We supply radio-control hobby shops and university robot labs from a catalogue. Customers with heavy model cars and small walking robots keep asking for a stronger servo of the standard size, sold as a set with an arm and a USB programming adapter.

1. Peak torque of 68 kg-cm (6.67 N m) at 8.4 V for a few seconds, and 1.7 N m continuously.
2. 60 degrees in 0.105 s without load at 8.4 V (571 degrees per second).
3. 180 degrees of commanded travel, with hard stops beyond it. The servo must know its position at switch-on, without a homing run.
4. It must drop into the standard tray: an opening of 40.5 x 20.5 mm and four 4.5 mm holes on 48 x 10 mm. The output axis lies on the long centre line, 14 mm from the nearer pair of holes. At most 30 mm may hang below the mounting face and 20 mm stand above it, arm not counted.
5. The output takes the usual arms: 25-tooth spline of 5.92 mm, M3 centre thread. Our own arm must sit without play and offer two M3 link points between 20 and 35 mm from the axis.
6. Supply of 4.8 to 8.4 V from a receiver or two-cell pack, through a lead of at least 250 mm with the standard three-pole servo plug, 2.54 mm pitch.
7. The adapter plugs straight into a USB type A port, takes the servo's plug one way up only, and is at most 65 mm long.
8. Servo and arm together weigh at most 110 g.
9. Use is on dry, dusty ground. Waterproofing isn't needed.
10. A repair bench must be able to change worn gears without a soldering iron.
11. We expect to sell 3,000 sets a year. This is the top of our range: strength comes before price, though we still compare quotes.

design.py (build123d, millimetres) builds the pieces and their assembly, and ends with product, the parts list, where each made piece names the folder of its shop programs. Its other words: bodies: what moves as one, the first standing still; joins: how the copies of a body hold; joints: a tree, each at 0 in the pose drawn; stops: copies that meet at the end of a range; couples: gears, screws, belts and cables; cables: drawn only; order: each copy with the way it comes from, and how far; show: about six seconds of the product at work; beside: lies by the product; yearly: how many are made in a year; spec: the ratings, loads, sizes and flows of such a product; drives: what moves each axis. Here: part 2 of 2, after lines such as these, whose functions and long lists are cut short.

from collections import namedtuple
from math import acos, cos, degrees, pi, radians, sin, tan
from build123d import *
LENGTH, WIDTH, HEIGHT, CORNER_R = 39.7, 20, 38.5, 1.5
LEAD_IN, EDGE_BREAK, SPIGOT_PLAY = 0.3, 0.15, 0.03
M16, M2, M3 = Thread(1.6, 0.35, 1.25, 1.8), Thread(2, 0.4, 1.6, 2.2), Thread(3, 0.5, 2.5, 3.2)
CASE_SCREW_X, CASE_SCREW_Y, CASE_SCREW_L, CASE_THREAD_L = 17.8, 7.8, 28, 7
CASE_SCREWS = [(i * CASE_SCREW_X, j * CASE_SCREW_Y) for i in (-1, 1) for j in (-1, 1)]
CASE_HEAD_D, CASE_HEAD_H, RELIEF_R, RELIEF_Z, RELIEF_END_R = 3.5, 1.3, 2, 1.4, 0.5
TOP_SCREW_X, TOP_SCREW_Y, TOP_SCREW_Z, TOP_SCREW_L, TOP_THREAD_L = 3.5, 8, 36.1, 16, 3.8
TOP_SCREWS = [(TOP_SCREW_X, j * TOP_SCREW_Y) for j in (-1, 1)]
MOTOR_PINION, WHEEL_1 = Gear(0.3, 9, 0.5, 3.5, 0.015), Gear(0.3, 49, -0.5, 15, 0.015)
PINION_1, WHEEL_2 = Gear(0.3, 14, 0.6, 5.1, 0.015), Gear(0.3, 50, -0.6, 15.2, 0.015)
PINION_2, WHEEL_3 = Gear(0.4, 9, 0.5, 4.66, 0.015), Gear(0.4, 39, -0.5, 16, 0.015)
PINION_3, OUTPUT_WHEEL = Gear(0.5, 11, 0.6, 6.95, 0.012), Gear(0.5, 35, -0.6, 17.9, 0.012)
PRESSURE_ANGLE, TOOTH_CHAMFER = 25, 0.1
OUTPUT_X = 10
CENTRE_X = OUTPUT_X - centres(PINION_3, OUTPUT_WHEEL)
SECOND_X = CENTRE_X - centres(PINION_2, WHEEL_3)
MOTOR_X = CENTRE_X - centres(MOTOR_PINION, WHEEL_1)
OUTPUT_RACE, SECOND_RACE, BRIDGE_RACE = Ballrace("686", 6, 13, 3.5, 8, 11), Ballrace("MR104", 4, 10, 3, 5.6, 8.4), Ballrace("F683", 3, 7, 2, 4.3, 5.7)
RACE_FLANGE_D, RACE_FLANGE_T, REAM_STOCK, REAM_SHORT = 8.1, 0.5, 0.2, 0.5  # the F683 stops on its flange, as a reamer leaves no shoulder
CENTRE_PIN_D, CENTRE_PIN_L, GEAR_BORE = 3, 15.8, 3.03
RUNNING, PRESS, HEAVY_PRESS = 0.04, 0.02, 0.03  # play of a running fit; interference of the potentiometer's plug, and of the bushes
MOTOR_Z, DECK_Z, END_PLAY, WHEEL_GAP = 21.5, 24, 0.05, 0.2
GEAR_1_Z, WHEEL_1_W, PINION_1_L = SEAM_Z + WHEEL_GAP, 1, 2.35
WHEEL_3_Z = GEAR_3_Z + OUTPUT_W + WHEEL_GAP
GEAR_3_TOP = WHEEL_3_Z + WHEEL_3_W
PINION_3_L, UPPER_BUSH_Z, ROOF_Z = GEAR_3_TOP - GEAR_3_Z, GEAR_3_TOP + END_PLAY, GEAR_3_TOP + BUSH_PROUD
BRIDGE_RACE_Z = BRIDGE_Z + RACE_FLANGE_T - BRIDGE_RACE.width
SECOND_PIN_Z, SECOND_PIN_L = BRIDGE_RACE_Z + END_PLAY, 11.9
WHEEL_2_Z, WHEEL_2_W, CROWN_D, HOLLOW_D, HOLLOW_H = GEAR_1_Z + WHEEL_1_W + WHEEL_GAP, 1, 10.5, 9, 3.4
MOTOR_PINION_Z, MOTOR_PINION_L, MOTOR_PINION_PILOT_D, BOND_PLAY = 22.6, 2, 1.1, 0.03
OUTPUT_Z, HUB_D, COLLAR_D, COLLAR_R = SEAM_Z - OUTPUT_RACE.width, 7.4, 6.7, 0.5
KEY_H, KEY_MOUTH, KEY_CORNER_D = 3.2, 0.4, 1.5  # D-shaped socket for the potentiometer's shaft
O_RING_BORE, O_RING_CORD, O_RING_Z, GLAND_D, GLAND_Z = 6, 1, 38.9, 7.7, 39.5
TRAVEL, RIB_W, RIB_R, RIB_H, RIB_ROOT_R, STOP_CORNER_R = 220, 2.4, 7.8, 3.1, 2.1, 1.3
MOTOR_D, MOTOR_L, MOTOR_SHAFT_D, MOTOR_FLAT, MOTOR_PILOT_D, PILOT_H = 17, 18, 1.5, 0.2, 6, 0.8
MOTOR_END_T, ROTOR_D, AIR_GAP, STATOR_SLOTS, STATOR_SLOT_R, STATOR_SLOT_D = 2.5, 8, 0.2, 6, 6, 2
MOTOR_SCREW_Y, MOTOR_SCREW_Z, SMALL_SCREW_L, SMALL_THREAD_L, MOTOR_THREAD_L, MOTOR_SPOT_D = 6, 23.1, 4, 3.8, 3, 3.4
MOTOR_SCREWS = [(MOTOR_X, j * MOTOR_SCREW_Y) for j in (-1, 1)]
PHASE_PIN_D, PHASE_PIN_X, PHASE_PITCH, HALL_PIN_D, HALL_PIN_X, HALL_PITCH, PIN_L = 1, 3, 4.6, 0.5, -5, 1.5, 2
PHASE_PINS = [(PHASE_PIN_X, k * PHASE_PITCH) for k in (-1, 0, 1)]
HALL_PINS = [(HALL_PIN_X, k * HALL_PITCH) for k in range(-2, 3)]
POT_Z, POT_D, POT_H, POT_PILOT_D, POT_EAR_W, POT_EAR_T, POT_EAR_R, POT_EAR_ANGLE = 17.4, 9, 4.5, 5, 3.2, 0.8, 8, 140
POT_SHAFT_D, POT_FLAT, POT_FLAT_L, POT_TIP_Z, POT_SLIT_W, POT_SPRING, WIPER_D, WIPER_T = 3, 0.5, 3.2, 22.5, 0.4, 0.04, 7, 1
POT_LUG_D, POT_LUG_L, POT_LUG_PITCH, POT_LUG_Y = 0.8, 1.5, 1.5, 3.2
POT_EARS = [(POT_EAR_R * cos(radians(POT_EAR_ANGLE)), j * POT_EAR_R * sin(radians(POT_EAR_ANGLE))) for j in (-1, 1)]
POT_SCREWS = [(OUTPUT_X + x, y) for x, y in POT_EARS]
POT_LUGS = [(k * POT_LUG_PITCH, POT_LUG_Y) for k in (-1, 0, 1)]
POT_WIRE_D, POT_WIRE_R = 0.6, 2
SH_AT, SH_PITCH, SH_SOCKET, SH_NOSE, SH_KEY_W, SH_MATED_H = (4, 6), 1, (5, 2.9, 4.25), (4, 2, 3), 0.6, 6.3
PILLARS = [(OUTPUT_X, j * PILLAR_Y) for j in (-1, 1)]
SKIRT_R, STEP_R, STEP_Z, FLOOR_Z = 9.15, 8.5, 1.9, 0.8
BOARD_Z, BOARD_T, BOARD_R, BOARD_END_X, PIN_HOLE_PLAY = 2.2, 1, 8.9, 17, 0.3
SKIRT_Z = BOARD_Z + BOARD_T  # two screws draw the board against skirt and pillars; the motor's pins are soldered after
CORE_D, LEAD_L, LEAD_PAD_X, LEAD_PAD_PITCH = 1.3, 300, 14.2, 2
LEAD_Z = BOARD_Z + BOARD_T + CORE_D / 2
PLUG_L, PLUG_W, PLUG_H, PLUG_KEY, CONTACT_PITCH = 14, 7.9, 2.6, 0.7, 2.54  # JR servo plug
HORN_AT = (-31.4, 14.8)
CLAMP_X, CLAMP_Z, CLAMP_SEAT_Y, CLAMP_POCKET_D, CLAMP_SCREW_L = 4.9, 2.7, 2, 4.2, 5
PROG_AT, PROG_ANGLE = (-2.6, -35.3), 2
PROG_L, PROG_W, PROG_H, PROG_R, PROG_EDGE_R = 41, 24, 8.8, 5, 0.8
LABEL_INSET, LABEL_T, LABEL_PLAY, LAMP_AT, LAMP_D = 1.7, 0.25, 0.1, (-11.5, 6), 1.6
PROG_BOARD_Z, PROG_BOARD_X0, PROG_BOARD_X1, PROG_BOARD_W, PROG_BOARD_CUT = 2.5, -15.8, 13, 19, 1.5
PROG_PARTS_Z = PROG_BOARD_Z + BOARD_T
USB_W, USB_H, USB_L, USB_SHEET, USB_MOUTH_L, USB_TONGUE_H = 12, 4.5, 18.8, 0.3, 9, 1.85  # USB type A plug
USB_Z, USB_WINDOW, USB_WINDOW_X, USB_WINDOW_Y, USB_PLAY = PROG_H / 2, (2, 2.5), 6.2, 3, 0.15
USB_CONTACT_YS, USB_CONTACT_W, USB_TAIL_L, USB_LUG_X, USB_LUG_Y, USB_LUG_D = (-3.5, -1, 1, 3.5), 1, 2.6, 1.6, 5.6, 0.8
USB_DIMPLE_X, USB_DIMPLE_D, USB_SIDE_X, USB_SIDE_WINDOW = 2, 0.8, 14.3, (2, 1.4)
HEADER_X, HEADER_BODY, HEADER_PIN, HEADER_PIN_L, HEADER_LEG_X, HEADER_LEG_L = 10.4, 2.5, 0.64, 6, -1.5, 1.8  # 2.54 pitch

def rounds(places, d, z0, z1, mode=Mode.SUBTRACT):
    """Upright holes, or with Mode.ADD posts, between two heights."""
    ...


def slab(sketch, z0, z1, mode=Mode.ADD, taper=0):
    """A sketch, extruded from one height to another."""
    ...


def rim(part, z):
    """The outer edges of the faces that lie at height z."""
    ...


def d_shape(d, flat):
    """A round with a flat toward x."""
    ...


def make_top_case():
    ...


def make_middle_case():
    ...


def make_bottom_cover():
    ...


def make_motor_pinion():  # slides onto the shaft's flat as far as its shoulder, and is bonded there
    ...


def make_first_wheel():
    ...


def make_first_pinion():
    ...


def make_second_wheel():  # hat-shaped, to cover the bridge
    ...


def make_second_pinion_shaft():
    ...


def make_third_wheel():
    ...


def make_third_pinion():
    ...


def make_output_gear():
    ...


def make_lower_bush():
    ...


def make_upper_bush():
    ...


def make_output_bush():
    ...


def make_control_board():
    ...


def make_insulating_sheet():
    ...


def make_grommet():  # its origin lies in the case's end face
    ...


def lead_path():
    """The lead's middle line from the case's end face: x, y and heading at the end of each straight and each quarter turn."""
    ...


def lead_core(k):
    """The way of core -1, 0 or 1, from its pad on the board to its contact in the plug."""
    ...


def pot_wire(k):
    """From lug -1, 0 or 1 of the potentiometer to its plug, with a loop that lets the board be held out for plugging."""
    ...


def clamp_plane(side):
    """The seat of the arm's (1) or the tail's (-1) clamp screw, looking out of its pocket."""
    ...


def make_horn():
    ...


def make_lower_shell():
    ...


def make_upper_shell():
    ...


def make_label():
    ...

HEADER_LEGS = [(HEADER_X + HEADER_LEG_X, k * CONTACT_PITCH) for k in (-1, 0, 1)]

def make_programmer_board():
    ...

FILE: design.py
# ---- Bought parts

def make_motor_stator():  # front face at z = 0
    with BuildPart() as p:
        rounds([(0, 0)], MOTOR_D, -MOTOR_L, 0, Mode.ADD)
        chamfer(p.edges().filter_by(GeomType.CIRCLE), LEAD_IN)
        rounds([(0, 0)], MOTOR_PILOT_D, 0, PILOT_H, Mode.ADD)
        chamfer(rim(p, PILOT_H), LEAD_IN)
        rounds([(0, 0)], ROTOR_D + 2 * AIR_GAP, MOTOR_END_T - MOTOR_L, -MOTOR_END_T)
        rounds([(0, 0)], MOTOR_SHAFT_D + RUNNING, PILOT_H - MOTOR_L, PILOT_H)
        with Locations((0, 0, -MOTOR_L / 2)), PolarLocations(STATOR_SLOT_R, STATOR_SLOTS):
            Cylinder(STATOR_SLOT_D / 2, MOTOR_L - 2 * MOTOR_END_T, mode=Mode.SUBTRACT)
        rounds([(0, y) for _, y in MOTOR_SCREWS], M16.d, -MOTOR_THREAD_L, 0)
        rounds(PHASE_PINS, PHASE_PIN_D, -MOTOR_L - PIN_L, -MOTOR_L, Mode.ADD)
        rounds(HALL_PINS, HALL_PIN_D, -MOTOR_L - PIN_L, -MOTOR_L, Mode.ADD)
    return p.part


def make_motor_rotor():
    with BuildPart() as p:
        shaft_end = MOTOR_PINION_Z + MOTOR_PINION_L - MOTOR_Z
        rounds([(0, 0)], MOTOR_SHAFT_D, PILOT_H + END_PLAY - MOTOR_L, shaft_end, Mode.ADD)
        chamfer(rim(p, shaft_end), EDGE_BREAK)
        with Locations((MOTOR_SHAFT_D / 2 - MOTOR_FLAT, 0, shaft_end)):
            Box(MOTOR_SHAFT_D, MOTOR_SHAFT_D, MOTOR_PINION_L - TOOTH_CHAMFER, align=(Align.MIN, Align.CENTER, Align.MAX), mode=Mode.SUBTRACT)
        rounds([(0, 0)], ROTOR_D, MOTOR_END_T + AIR_GAP - MOTOR_L, -MOTOR_END_T - AIR_GAP, Mode.ADD)
    return p.part


def make_potentiometer_body():  # mounting face at z = 0
    with BuildPart() as p:
        with BuildSketch():
            for x, y in POT_EARS:
                SlotCenterPoint((x / 2, y / 2), (x, y), POT_EAR_W)
        extrude(amount=-POT_EAR_T)
        rounds(POT_EARS, M16.clear, -POT_EAR_T, 0)
        rounds([(0, 0)], POT_D, -POT_H, 0, Mode.ADD)
        rounds([(0, 0)], POT_PILOT_D, 0, PILOT_H, Mode.ADD)
        chamfer(rim(p, PILOT_H), LEAD_IN)
        rounds([(0, 0)], POT_SHAFT_D + RUNNING, -POT_H / 2, PILOT_H)
        rounds([(0, 0)], WIPER_D + 2 * AIR_GAP, -POT_H / 2 - WIPER_T - END_PLAY, END_PLAY - POT_H / 2)
        rounds(POT_LUGS, POT_LUG_D, -POT_H - POT_LUG_L, -POT_H, Mode.ADD)
    return p.part


def make_potentiometer_shaft():
    tip = POT_TIP_Z - POT_Z
    with BuildPart() as p:
        # The split D-end enters the output gear one way only; it springs into the socket, and follows it without play
        slab(d_shape(POT_SHAFT_D, POT_FLAT - POT_SPRING), tip - POT_FLAT_L, tip)
        chamfer(rim(p, tip), KEY_MOUTH)
        rounds([(0, 0)], POT_SHAFT_D, -POT_H / 2, tip - POT_FLAT_L, Mode.ADD)
        rounds([(0, 0)], WIPER_D, -POT_H / 2 - WIPER_T, -POT_H / 2, Mode.ADD)
        with Locations((0, 0, tip)):
            Box(POT_SLIT_W, POT_SHAFT_D, POT_FLAT_L, align=(Align.CENTER, Align.CENTER, Align.MAX), mode=Mode.SUBTRACT)
    return p.part


def sh_nose(grip=0):
    """The plug's nose, keyed by two chamfers; it holds by friction."""
    with BuildSketch() as s:
        Rectangle(SH_NOSE[0] + grip, SH_NOSE[1] + grip)
        chamfer(s.vertices().group_by(Axis.Y)[-1], SH_KEY_W)
    return s.sketch


def make_sh_socket():
    with BuildPart() as p:
        Box(*SH_SOCKET, align=(Align.CENTER, Align.CENTER, Align.MIN))
        slab(sh_nose(), SH_SOCKET[2] - SH_NOSE[2], SH_SOCKET[2], Mode.SUBTRACT)
    return p.part


def make_sh_plug():  # its origin is the socket's
    length, width, mouth = SH_SOCKET
    with BuildPart() as p:
        slab(sh_nose(PRESS), mouth - SH_NOSE[2], mouth)
        with Locations((0, 0, mouth)):
            Box(length, width, SH_MATED_H - mouth, align=(Align.CENTER, Align.CENTER, Align.MIN))
        rounds([(k * SH_PITCH, 0) for k in (-1, 0, 1)], POT_WIRE_D + 0.1, mouth, SH_MATED_H)
    return p.part


def make_inner_ring(race):
    with BuildPart() as p:
        rounds([(0, 0)], race.inner_land, 0, race.width, Mode.ADD)
        rounds([(0, 0)], race.outer_land + 0.3, race.width / 3, race.width * 2 / 3, Mode.ADD)
        rounds([(0, 0)], race.bore, 0, race.width)
    return p.part


def make_outer_ring(race, flanged=False):
    with BuildPart() as p:
        rounds([(0, 0)], race.outside, 0, race.width, Mode.ADD)
        chamfer(p.edges().filter_by(GeomType.CIRCLE), TOOTH_CHAMFER)
        if flanged:
            rounds([(0, 0)], RACE_FLANGE_D, race.width - RACE_FLANGE_T, race.width, Mode.ADD)
        rounds([(0, 0)], race.outer_land, 0, race.width)
        rounds([(0, 0)], race.outer_land + 0.3 + RUNNING, race.width / 3 - RUNNING, race.width * 2 / 3 + RUNNING)
    return p.part


def make_centre_pin():
    with BuildPart() as p:
        rounds([(0, 0)], CENTRE_PIN_D, 0, CENTRE_PIN_L, Mode.ADD)
        chamfer(p.edges().filter_by(GeomType.CIRCLE), LEAD_IN)
    return p.part


def make_o_ring():
    with BuildPart() as p:
        Torus((O_RING_BORE + O_RING_CORD) / 2, O_RING_CORD / 2)
    return p.part


def make_cap_screw(thread, length, head_d, key=1.5):
    """ISO 4762."""
    with BuildPart() as p:
        rounds([(0, 0)], head_d, 0, thread.d, Mode.ADD)
        fillet(rim(p, thread.d), thread.d / 6)
        rounds([(0, 0)], thread.d, -length, 0, Mode.ADD)
        chamfer(rim(p, -length), thread.pitch / 2)
        with BuildSketch(Plane.XY.offset(thread.d)):
            RegularPolygon(key / 2, 6, major_radius=False)
        extrude(amount=-0.55 * thread.d, mode=Mode.SUBTRACT)
    return p.part


def make_pan_screw(thread, length, head_d, head_h):
    """Pan head with a cross recess."""
    with BuildPart() as p:
        rounds([(0, 0)], head_d, 0, head_h, Mode.ADD)
        fillet(rim(p, head_h), head_h / 2)
        rounds([(0, 0)], thread.d, -length, 0, Mode.ADD)
        chamfer(rim(p, -length), thread.pitch / 2)
        with BuildSketch(Plane.XY.offset(head_h)):
            for turn in (0, 90):
                Rectangle(thread.d, thread.d / 4, rotation=turn)
        extrude(amount=-0.7 * head_h, mode=Mode.SUBTRACT)
    return p.part


def make_servo_plug():  # the cores enter at x = 0
    with BuildPart() as p:
        Box(PLUG_L, PLUG_W, PLUG_H, align=(Align.MIN, Align.CENTER, Align.MIN))
        chamfer(p.edges().filter_by(Axis.X).group_by(Axis.Z)[0], PLUG_KEY)
        for x, size in ((0, CORE_D + 0.3), (PLUG_L, HEADER_PIN + 0.3)):
            with Locations((x, 0, PLUG_H / 2)), GridLocations(0, CONTACT_PITCH, 1, 3):
                Box(2 * HEADER_PIN_L, size, size, mode=Mode.SUBTRACT)
    return p.part


def make_usb_plug():  # its origin is the upper edge of the board that it is soldered to
    mid = USB_Z - PROG_PARTS_Z
    inner_w, inner_h = USB_W - 2 * USB_SHEET, USB_H - 2 * USB_SHEET
    with BuildPart() as p:
        with BuildSketch(Plane.YZ):
            with Locations((0, mid)):
                RectangleRounded(USB_W, USB_H, 1.5 * USB_SHEET)
        extrude(amount=-USB_L)
        with Locations((-USB_L, 0, mid + inner_h / 2)):
            Box(USB_MOUTH_L, inner_w, inner_h - USB_TONGUE_H, align=(Align.MIN, Align.CENTER, Align.MAX), mode=Mode.SUBTRACT)
        with Locations((-USB_L, 0, mid)):
            Box(USB_SHEET, inner_w, inner_h, align=(Align.MIN, Align.CENTER, Align.CENTER), mode=Mode.SUBTRACT)
        with Locations(*[(USB_WINDOW_X - USB_L, j * USB_WINDOW_Y, mid + k * USB_H / 2) for j in (-1, 1) for k in (-1, 1)]):
            Box(*USB_WINDOW, 3 * USB_SHEET, mode=Mode.SUBTRACT)
        # A dimple and a window in each side lock the tongue
        with Locations(*[(USB_DIMPLE_X - USB_L, j * USB_W / 2, mid) for j in (-1, 1)]):
            Cylinder(USB_DIMPLE_D / 2, USB_SHEET, rotation=(90, 0, 0), mode=Mode.SUBTRACT)
        with Locations(*[(USB_SIDE_X - USB_L, j * USB_W / 2, mid) for j in (-1, 1)]):
            Box(USB_SIDE_WINDOW[0], 3 * USB_SHEET, USB_SIDE_WINDOW[1], mode=Mode.SUBTRACT)
        # Contacts on the tongue, their tails, and the shell's two lugs
        with Locations(*[(1 - USB_L, y, mid - inner_h / 2 + USB_TONGUE_H) for y in USB_CONTACT_YS]):
            Box(USB_MOUTH_L - 1, USB_CONTACT_W, USB_SHEET, align=(Align.MIN, Align.CENTER, Align.CENTER))
        with Locations(*[(0, y) for y in (*USB_CONTACT_YS, -USB_LUG_Y, USB_LUG_Y)]):
            Box(USB_TAIL_L, USB_LUG_D, USB_SHEET, align=(Align.MIN, Align.CENTER, Align.MIN))
        rounds([(USB_LUG_X, j * USB_LUG_Y) for j in (-1, 1)], USB_LUG_D - 0.1, -HEADER_LEG_L, 0, Mode.ADD)
    return p.part


def make_header():
    with BuildPart() as p:
        Box(HEADER_BODY, 3 * CONTACT_PITCH, HEADER_BODY, align=(Align.MIN, Align.CENTER, Align.MIN))
        with Locations(*[(HEADER_LEG_X, y, HEADER_BODY / 2) for _, y in HEADER_LEGS]):
            Box(HEADER_BODY + HEADER_PIN_L - HEADER_LEG_X, HEADER_PIN, HEADER_PIN, align=(Align.MIN, Align.CENTER, Align.CENTER))
        with Locations(*[(HEADER_LEG_X, y, -HEADER_LEG_L) for _, y in HEADER_LEGS]):
            Box(HEADER_PIN, HEADER_PIN, HEADER_LEG_L + (HEADER_BODY + HEADER_PIN) / 2, align=(Align.CENTER, Align.CENTER, Align.MIN))
    return p.part


if __name__ == "__main__":
    small_screw = make_pan_screw(M16, SMALL_SCREW_L, 3.2, 1.3)
    case_screw, top_screw = make_pan_screw(M2, CASE_SCREW_L, CASE_HEAD_D, CASE_HEAD_H), make_cap_screw(M16, TOP_SCREW_L, 3)
    clamp_screw = make_cap_screw(M2, CLAMP_SCREW_L, 3.8)
    output_bush = make_output_bush()
    horn, programmer = Location(HORN_AT, -90), Location(PROG_AT, PROG_ANGLE)
    plug_x, plug_y, plug_heading = lead_path()[-1]
    assembly = Compound(children=[
        Location() * make_middle_case(),  # Middle case-1
        Location() * make_top_case(),  # Top case-1
        Location() * make_bottom_cover(),  # Bottom cover-1
        *[Location((x, y, RELIEF_Z), (180, 0, 0)) * case_screw for x, y in CASE_SCREWS],  # Case screw
        *[Location((x, y, TOP_SCREW_Z)) * top_screw for x, y in TOP_SCREWS],  # Top screw
        Location((MOTOR_X, 0, MOTOR_Z)) * make_motor_stator(),  # Motor stator-1
        Location((MOTOR_X, 0, MOTOR_Z)) * make_motor_rotor(),  # Motor rotor-1
        *[Location((x, y, MOTOR_SCREW_Z)) * small_screw for x, y in MOTOR_SCREWS],  # Deck screw
        *[Location((x, y, POT_Z - POT_EAR_T), (180, 0, 0)) * small_screw for x, y in POT_SCREWS],  # Deck screw
        *[Location((x, y, BOARD_Z), (180, 0, 0)) * small_screw for x, y in PILLARS],  # Deck screw
        Location((MOTOR_X, 0, MOTOR_PINION_Z)) * make_motor_pinion(),  # Motor pinion-1
        Location((CENTRE_X, 0, GEAR_1_Z)) * make_first_wheel(),  # First wheel-1
        Location((CENTRE_X, 0, GEAR_1_Z), (0, 0, 180 / PINION_1.teeth)) * make_first_pinion(),  # First pinion-1
        Location((SECOND_X, 0, WHEEL_2_Z)) * make_second_wheel(),  # Second wheel-1
        Location((SECOND_X, 0, SECOND_PIN_Z)) * make_second_pinion_shaft(),  # Second pinion shaft-1
        Location((CENTRE_X, 0, WHEEL_3_Z)) * make_third_wheel(),  # Third wheel-1
        Location((CENTRE_X, 0, GEAR_3_TOP), (180, 0, 0)) * make_third_pinion(),  # Third pinion-1
        Location((OUTPUT_X, 0, OUTPUT_Z)) * make_output_gear(),  # Output gear-1
        Location((OUTPUT_X, 0, O_RING_Z)) * make_o_ring(),  # Shaft O-ring-1
        Location((CENTRE_X, 0, MOTOR_Z)) * make_centre_pin(),  # Centre pin-1
        Location((CENTRE_X, 0, MOTOR_Z)) * make_lower_bush(),  # Lower bush-1
        Location((CENTRE_X, 0, UPPER_BUSH_Z)) * make_upper_bush(),  # Upper bush-1
        *[Location((OUTPUT_X, 0, z)) * output_bush for z in (OUTPUT_Z, ROOF_Z)],  # Output bush
        Location((SECOND_X, 0, ROOF_Z)) * make_inner_ring(SECOND_RACE),  # Second bearing inner ring-1
        Location((SECOND_X, 0, ROOF_Z)) * make_outer_ring(SECOND_RACE),  # Second bearing outer ring-1
        Location((SECOND_X, 0, BRIDGE_RACE_Z)) * make_inner_ring(BRIDGE_RACE),  # Bridge bearing inner ring-1
        Location((SECOND_X, 0, BRIDGE_RACE_Z)) * make_outer_ring(BRIDGE_RACE, flanged=True),  # Bridge bearing outer ring-1
        Location((OUTPUT_X, 0, POT_Z)) * make_potentiometer_body(),  # Potentiometer body-1
        Location((OUTPUT_X, 0, POT_Z)) * make_potentiometer_shaft(),  # Potentiometer shaft-1
        Location((0, 0, BOARD_Z)) * make_control_board(),  # Control board-1
        Location((*SH_AT, SKIRT_Z)) * make_sh_socket(),  # Potentiometer socket-1
        Location((*SH_AT, SKIRT_Z)) * make_sh_plug(),  # Potentiometer plug-1
        Location((0, 0, FLOOR_Z)) * make_insulating_sheet(),  # Insulating sheet-1
        Location((LENGTH / 2, 0, LEAD_Z)) * make_grommet(),  # Grommet-1
        Location((plug_x, plug_y), degrees(plug_heading)) * make_servo_plug(),  # Servo plug-1
        horn * make_horn(),  # Horn-1
        *[horn * clamp_plane(side).location * clamp_screw for side in (1, -1)],  # Clamp screw
        programmer * make_lower_shell(),  # Lower shell-1
        programmer * make_upper_shell(),  # Upper shell-1
        programmer * Location((0, 0, PROG_H - LABEL_T)) * make_label(),  # Label-1
        programmer * Location((0, 0, PROG_BOARD_Z)) * make_programmer_board(),  # Programmer board-1
        programmer * Location((PROG_BOARD_X0, 0, PROG_PARTS_Z)) * make_usb_plug(),  # USB plug-1
        programmer * Location((HEADER_X, 0, PROG_PARTS_Z)) * make_header(),  # Header-1
    ])

UP, DOWN = [0, 0, 1], [0, 0, -1]
CASE_ALLOY, HARD_ALLOY = "aluminium 6061-T6", "aluminium 7075-T6"  # the hard one for the horn, and for the top case with its stops
BLACK_ANODISED = "black anodised"
GEAR_STEEL = "case-hardening steel 16MnCr5"
MOTOR_NAME = "four-pole brushless motor 1718, 8.4 V, 3030 rpm/V, 35 mN m and 11.3 A at stall, three Hall sensors, shaft with a flat, solder pins"
POT_NAME = "servo potentiometer 5 kOhm, 240 degrees, split D-shaft, three leads"


def made(folder, material, finish):
    return {"folder": folder, "material": material, "finish": finish}


def thread(size, start, end, male=False):
    return {"male": male, "d": size.d, "pitch": size.pitch, "from": start, "to": end}


def spindle(name, x):
    return {"name": name, "type": "hinge", "on": "case", "moves": name, "at": [x, 0, DECK_Z], "axis": UP}


def mesh(follows, drive, pinion, wheel, between):
    return {"follows": follows, "drive": drive, "ratio": -wheel.teeth / pinion.teeth, "between": between}


def put(*copies, way=UP, travel=25):
    return {"put": list(copies), "from": way, "travel": travel}


def bearing(name):
    return f"{name} bearing inner ring-1", f"{name} bearing outer ring-1"


product = {
    "name": "68 kg-cm programmable brushless servo with clamping horn and USB programmer",
    "yearly": 3000,
    "pieces": {
        "Top case": made("top_case", HARD_ALLOY, BLACK_ANODISED),
        "Middle case": made("middle_case", CASE_ALLOY, BLACK_ANODISED),
        "Bottom cover": made("bottom_cover", CASE_ALLOY, BLACK_ANODISED),
        "Output gear": made("output_gear", GEAR_STEEL, "steel"),
        "Third pinion": made("third_pinion", GEAR_STEEL, "steel"),
        "Third wheel": made("third_wheel", GEAR_STEEL, "steel"),
        "Second pinion shaft": made("second_pinion_shaft", GEAR_STEEL, "steel"),
        "Second wheel": made("second_wheel", GEAR_STEEL, "steel"),
        "First pinion": made("first_pinion", GEAR_STEEL, "steel"),
        "First wheel": made("first_wheel", GEAR_STEEL, "steel"),
        "Motor pinion": made("motor_pinion", GEAR_STEEL, "steel"),
        "Lower bush": made("lower_bush", "brass C360", "brass"),
        "Upper bush": made("upper_bush", "brass C360", "brass"),
        "Output bush": made("output_bush", "tin bronze CuSn8", "brass"),
        "Control board": made("control_board", "FR4", "green plastic"),
        "Insulating sheet": made("insulating_sheet", "silicone", "grey rubber"),
        "Grommet": made("grommet", "rubber NBR", "black rubber"),
        "Horn": made("horn", HARD_ALLOY, BLACK_ANODISED),
        "Lower shell": made("lower_shell", "ABS", "black plastic"),
        "Upper shell": made("upper_shell", "ABS", "black plastic"),
        "Label": made("label", "PET", "black plastic"),
        "Programmer board": made("programmer_board", "FR4", "green plastic"),
        "Motor stator": {"bought": MOTOR_NAME, "finish": "steel", "material": "steel", "grams": 16,
                         "threads": [thread(M16, [0, y, 0], [0, y, -MOTOR_THREAD_L]) for _, y in MOTOR_SCREWS]},
        "Motor rotor": {"bought": MOTOR_NAME, "finish": "steel", "material": "steel", "grams": 5},
        "Potentiometer body": {"bought": POT_NAME, "finish": "black plastic", "material": "PBT-GF30", "grams": 0.8},
        "Potentiometer shaft": {"bought": POT_NAME, "finish": "brass", "material": "brass", "grams": 0.7},
        "Potentiometer socket": {"bought": "JST SH socket BM03B-SRSS-TB, upright, three poles", "finish": "white plastic", "material": "PA6", "grams": 0.06},
        "Potentiometer plug": {"bought": "JST SH plug SHR-03V-S, keyed, crimped on the leads", "finish": "white plastic", "material": "PA6", "grams": 0.05},
        **{f"{name} bearing {ring} ring": {"bought": f"open ball bearing {race.name}, {race.bore} x {race.outside} x {race.width}", "finish": "steel",
                                           "material": "bearing steel 100Cr6", "grams": grams / 2}
           for name, race, grams in (("Second", SECOND_RACE, 1.0), ("Bridge", BRIDGE_RACE, 0.38)) for ring in ("inner", "outer")},
        "Centre pin": {"bought": f"hardened and ground needle roller DIN 5402, {CENTRE_PIN_D} x {CENTRE_PIN_L}", "finish": "steel",
                       "material": "bearing steel 100Cr6", "grams": 0.87},
        "Shaft O-ring": {"bought": f"ORING {O_RING_BORE}x{O_RING_CORD}", "material": "rubber NBR"},
        "Case screw": {"bought": f"pan head screw JIS B1111 M2x{CASE_SCREW_L}, cross recess", "finish": "blackened steel", "material": "steel", "grams": 0.7,
                       "threads": [thread(M2, [0, 0, 0], [0, 0, -CASE_SCREW_L], male=True)]},
        "Top screw": {"bought": f"ISO4762 M1.6x{TOP_SCREW_L}", "finish": "blackened steel"},
        "Deck screw": {"bought": f"ISO7045 M1.6x{SMALL_SCREW_L}"},
        "Clamp screw": {"bought": f"ISO4762 M2x{CLAMP_SCREW_L}", "finish": "blackened steel"},
        "Servo plug": {"bought": "JR servo plug for the 8.4 V DC power supply and the signal, three poles at 2.54, keyed, crimped on the lead", "finish": "black plastic", "material": "PA6", "grams": 0.5},
        "USB plug": {"bought": "USB type A plug for a board's edge, 5 V", "finish": "nickel", "inside": "white plastic", "material": "steel", "grams": 2},
        "Header": {"bought": "right-angle pin header, three poles at 2.54", "finish": "black plastic", "material": "PBT-GF30", "grams": 0.2},
    },
    "bodies": {
        "case": ["Middle case-1"],
        "output": ["Output gear-1", "Potentiometer shaft-1"],
        "third gear": ["Third pinion-1", "Third wheel-1"],
        "second gear": ["Second pinion shaft-1", "Second wheel-1", "Bridge bearing inner ring-1", "Second bearing inner ring-1"],
        "first gear": ["First pinion-1", "First wheel-1"],
        "rotor": ["Motor rotor-1", "Motor pinion-1"],
    },

    "joins": [
        ["Motor pinion-1", "Motor rotor-1", "glue"],
        ["First pinion-1", "First wheel-1", "press"],
        ["Second pinion shaft-1", "Second wheel-1", "press"],
        ["Third pinion-1", "Third wheel-1", "press"],
        ["Centre pin-1", "Lower bush-1", "press"],
        ["Lower bush-1", "Middle case-1", "press"],
        ["Upper bush-1", "Top case-1", "press"],
        ["Output bush-1", "Middle case-1", "press"],
        ["Output bush-2", "Top case-1", "press"],
        ["Bridge bearing outer ring-1", "Middle case-1", "press"],
        ["Second bearing outer ring-1", "Top case-1", "press"],
        ["Control board-1", "Motor stator-1", "solder"],
        ["Potentiometer socket-1", "Control board-1", "solder"],
        ["Potentiometer plug-1", "Potentiometer socket-1", "press"],
        ["Insulating sheet-1", "Bottom cover-1", "glue"],
        ["USB plug-1", "Programmer board-1", "solder"],
        ["Header-1", "Programmer board-1", "solder"],
        ["Upper shell-1", "Lower shell-1", "glue"],
        ["Label-1", "Upper shell-1", "glue"],
    ],
    # The controller commands 90 degrees each way
    "joints": [
        {**spindle("output", OUTPUT_X), "range": [-TRAVEL / 2, TRAVEL / 2]},
        spindle("third gear", CENTRE_X), spindle("second gear", SECOND_X), spindle("first gear", CENTRE_X), spindle("rotor", MOTOR_X),
    ],
    "stops": [{"joint": "output", "at": k * TRAVEL / 2, "between": ["Output gear-1", "Top case-1"]} for k in (-1, 1)],
    # The motor drives and the output follows; the train is listed from the commanded axis back
    "couples": [
        mesh("third gear", "output", PINION_3, OUTPUT_WHEEL, ["Third pinion-1", "Output gear-1"]),
        mesh("second gear", "third gear", PINION_2, WHEEL_3, ["Second pinion shaft-1", "Third wheel-1"]),
        mesh("first gear", "second gear", PINION_1, WHEEL_2, ["First pinion-1", "Second wheel-1"]),
        mesh("rotor", "first gear", MOTOR_PINION, WHEEL_1, ["Motor pinion-1", "First wheel-1"]),
    ],
    # 25,500 rpm / 268 = 95 rpm. At 11.3 A x 3.15 mN m/A x 268 the train gives 6.67 N m down to an efficiency of 0.7; greased, 0.8 is expected (the output bushes' friction has to be measured),
    # and the controller's current limit, set at the final test, holds it to 6.67. The continuous torque is an estimate, a quarter of that.
    "drives": [{"joint": "output", "by": ["Motor stator-1", "Motor rotor-1"], "rated": 1.7, "peak": 6.67, "speed": 571, "brake": False}],
    # Rails: BAT, 4.8 to 8.4 V from the receiver through the lead's middle core and a shunt, 7.5 A loaded and 10 A at the limit, feeds the six-MOSFET bridge;
    # +3V3, 30 mA from the board's regulator, feeds the controller, the shunt's amplifier, the Hall sensors and the potentiometer.
    # The motor's phase and Hall pins are soldered into the board; the potentiometer's three leads plug into it; the grey core brings the command pulse.
    # The pack's fuse or cut-out lies outside the servo. There is no brake and no stop button: the controller opens the bridge without a pulse,
    # or when the thermistor beside the motor passes 80 C.
    # The programmer takes 5 V from USB, through a fuse of 0.5 A.
    "cables": [
        *[{"d": CORE_D, "finish": finish, "through": lead_core(k)} for k, finish in ((-1, "black rubber"), (0, "black rubber"), (1, "dark grey rubber"))],
        *[{"d": POT_WIRE_D, "finish": f"{colour} plastic", "through": pot_wire(k)} for k, colour in ((-1, "red"), (0, "white"), (1, "black"))],
    ],
    # Gears, pin, output bushes and O-ring are greased, and the servo's screws go in with thread locker. Horn and programmer are laid beside it.
    "order": [
        {"put": ["Middle case-1"]},
        put("Lower bush-1"),
        put(*bearing("Bridge")),
        put("Output bush-1"),
        {"group": "motor", "steps": [{"put": ["Motor stator-1", "Motor rotor-1"]}, put("Motor pinion-1")]},
        put("@motor", way=DOWN, travel=30),
        put("Deck screw-1", "Deck screw-2"),
        put("Potentiometer body-1", "Potentiometer shaft-1", way=DOWN, travel=35),
        put("Deck screw-3", "Deck screw-4", way=DOWN),
        {"group": "first gear", "steps": [{"put": ["First wheel-1"]}, put("First pinion-1")]},
        {"put": ["@first gear"], "path": [[2.5, 0, 0], [0, 0, 25]]},
        put("Centre pin-1"),
        {"group": "second gear", "steps": [{"put": ["Second wheel-1"]}, put("Second pinion shaft-1")]},
        put("@second gear"),
        put("Output gear-1"),
        {"group": "third gear", "steps": [{"put": ["Third pinion-1"]}, put("Third wheel-1")]},
        put("@third gear"),
        {"group": "top", "steps": [{"put": ["Top case-1"]}, put("Upper bush-1", way=DOWN), put(*bearing("Second"), way=DOWN),
                                   put("Shaft O-ring-1", way=DOWN), put("Output bush-2", way=DOWN)]},
        put("@top"),
        put("Top screw-1", "Top screw-2"),
        {"group": "board", "steps": [{"put": ["Control board-1"]}, put("Potentiometer socket-1"), put("Potentiometer plug-1")]},
        put("@board", way=DOWN),
        put("Deck screw-5", "Deck screw-6", way=DOWN),
        put("Grommet-1", way=DOWN),
        put("Servo plug-1"),
        {"group": "cover", "steps": [{"put": ["Bottom cover-1"]}, put("Insulating sheet-1")]},
        put("@cover", way=DOWN),
        put(*[f"Case screw-{k}" for k in (1, 2, 3, 4)], way=DOWN, travel=35),
        {"group": "horn", "steps": [{"put": ["Horn-1"]}, put("Clamp screw-1", way=[-1, 0, 0]), put("Clamp screw-2", way=[1, 0, 0])]},
        put("@horn"),
        {"group": "programmer board", "steps": [{"put": ["Programmer board-1"]}, put("USB plug-1"), put("Header-1")]},
        {"group": "programmer", "steps": [{"put": ["Lower shell-1"]}, put("@programmer board"), put("Upper shell-1"), put("Label-1")]},
        put("@programmer"),
    ],
    "show": [{"move": {"output": 90}, "seconds": 1.2}, {"move": {"output": -90}, "seconds": 2}, {"move": {"output": 45}, "seconds": 1.2},
             {"move": {"output": -20}, "seconds": 0.8}, {"move": {"output": 0}, "seconds": 0.8}],
    "beside": ["Horn-1", "Clamp screw-1", "Clamp screw-2", "Lower shell-1"],
    # 63 W is the input at full load, for seconds only: the controller lowers a stalled motor's current, cuts the draw to 3 A before the plug's contacts overheat, and to nothing when the servo is hot
    "spec": {"grams": 88 + 12, "volts": 8.4, "watts": 63, "loads": [{"joint": "output", "newton_metres": 6.67}]},
}
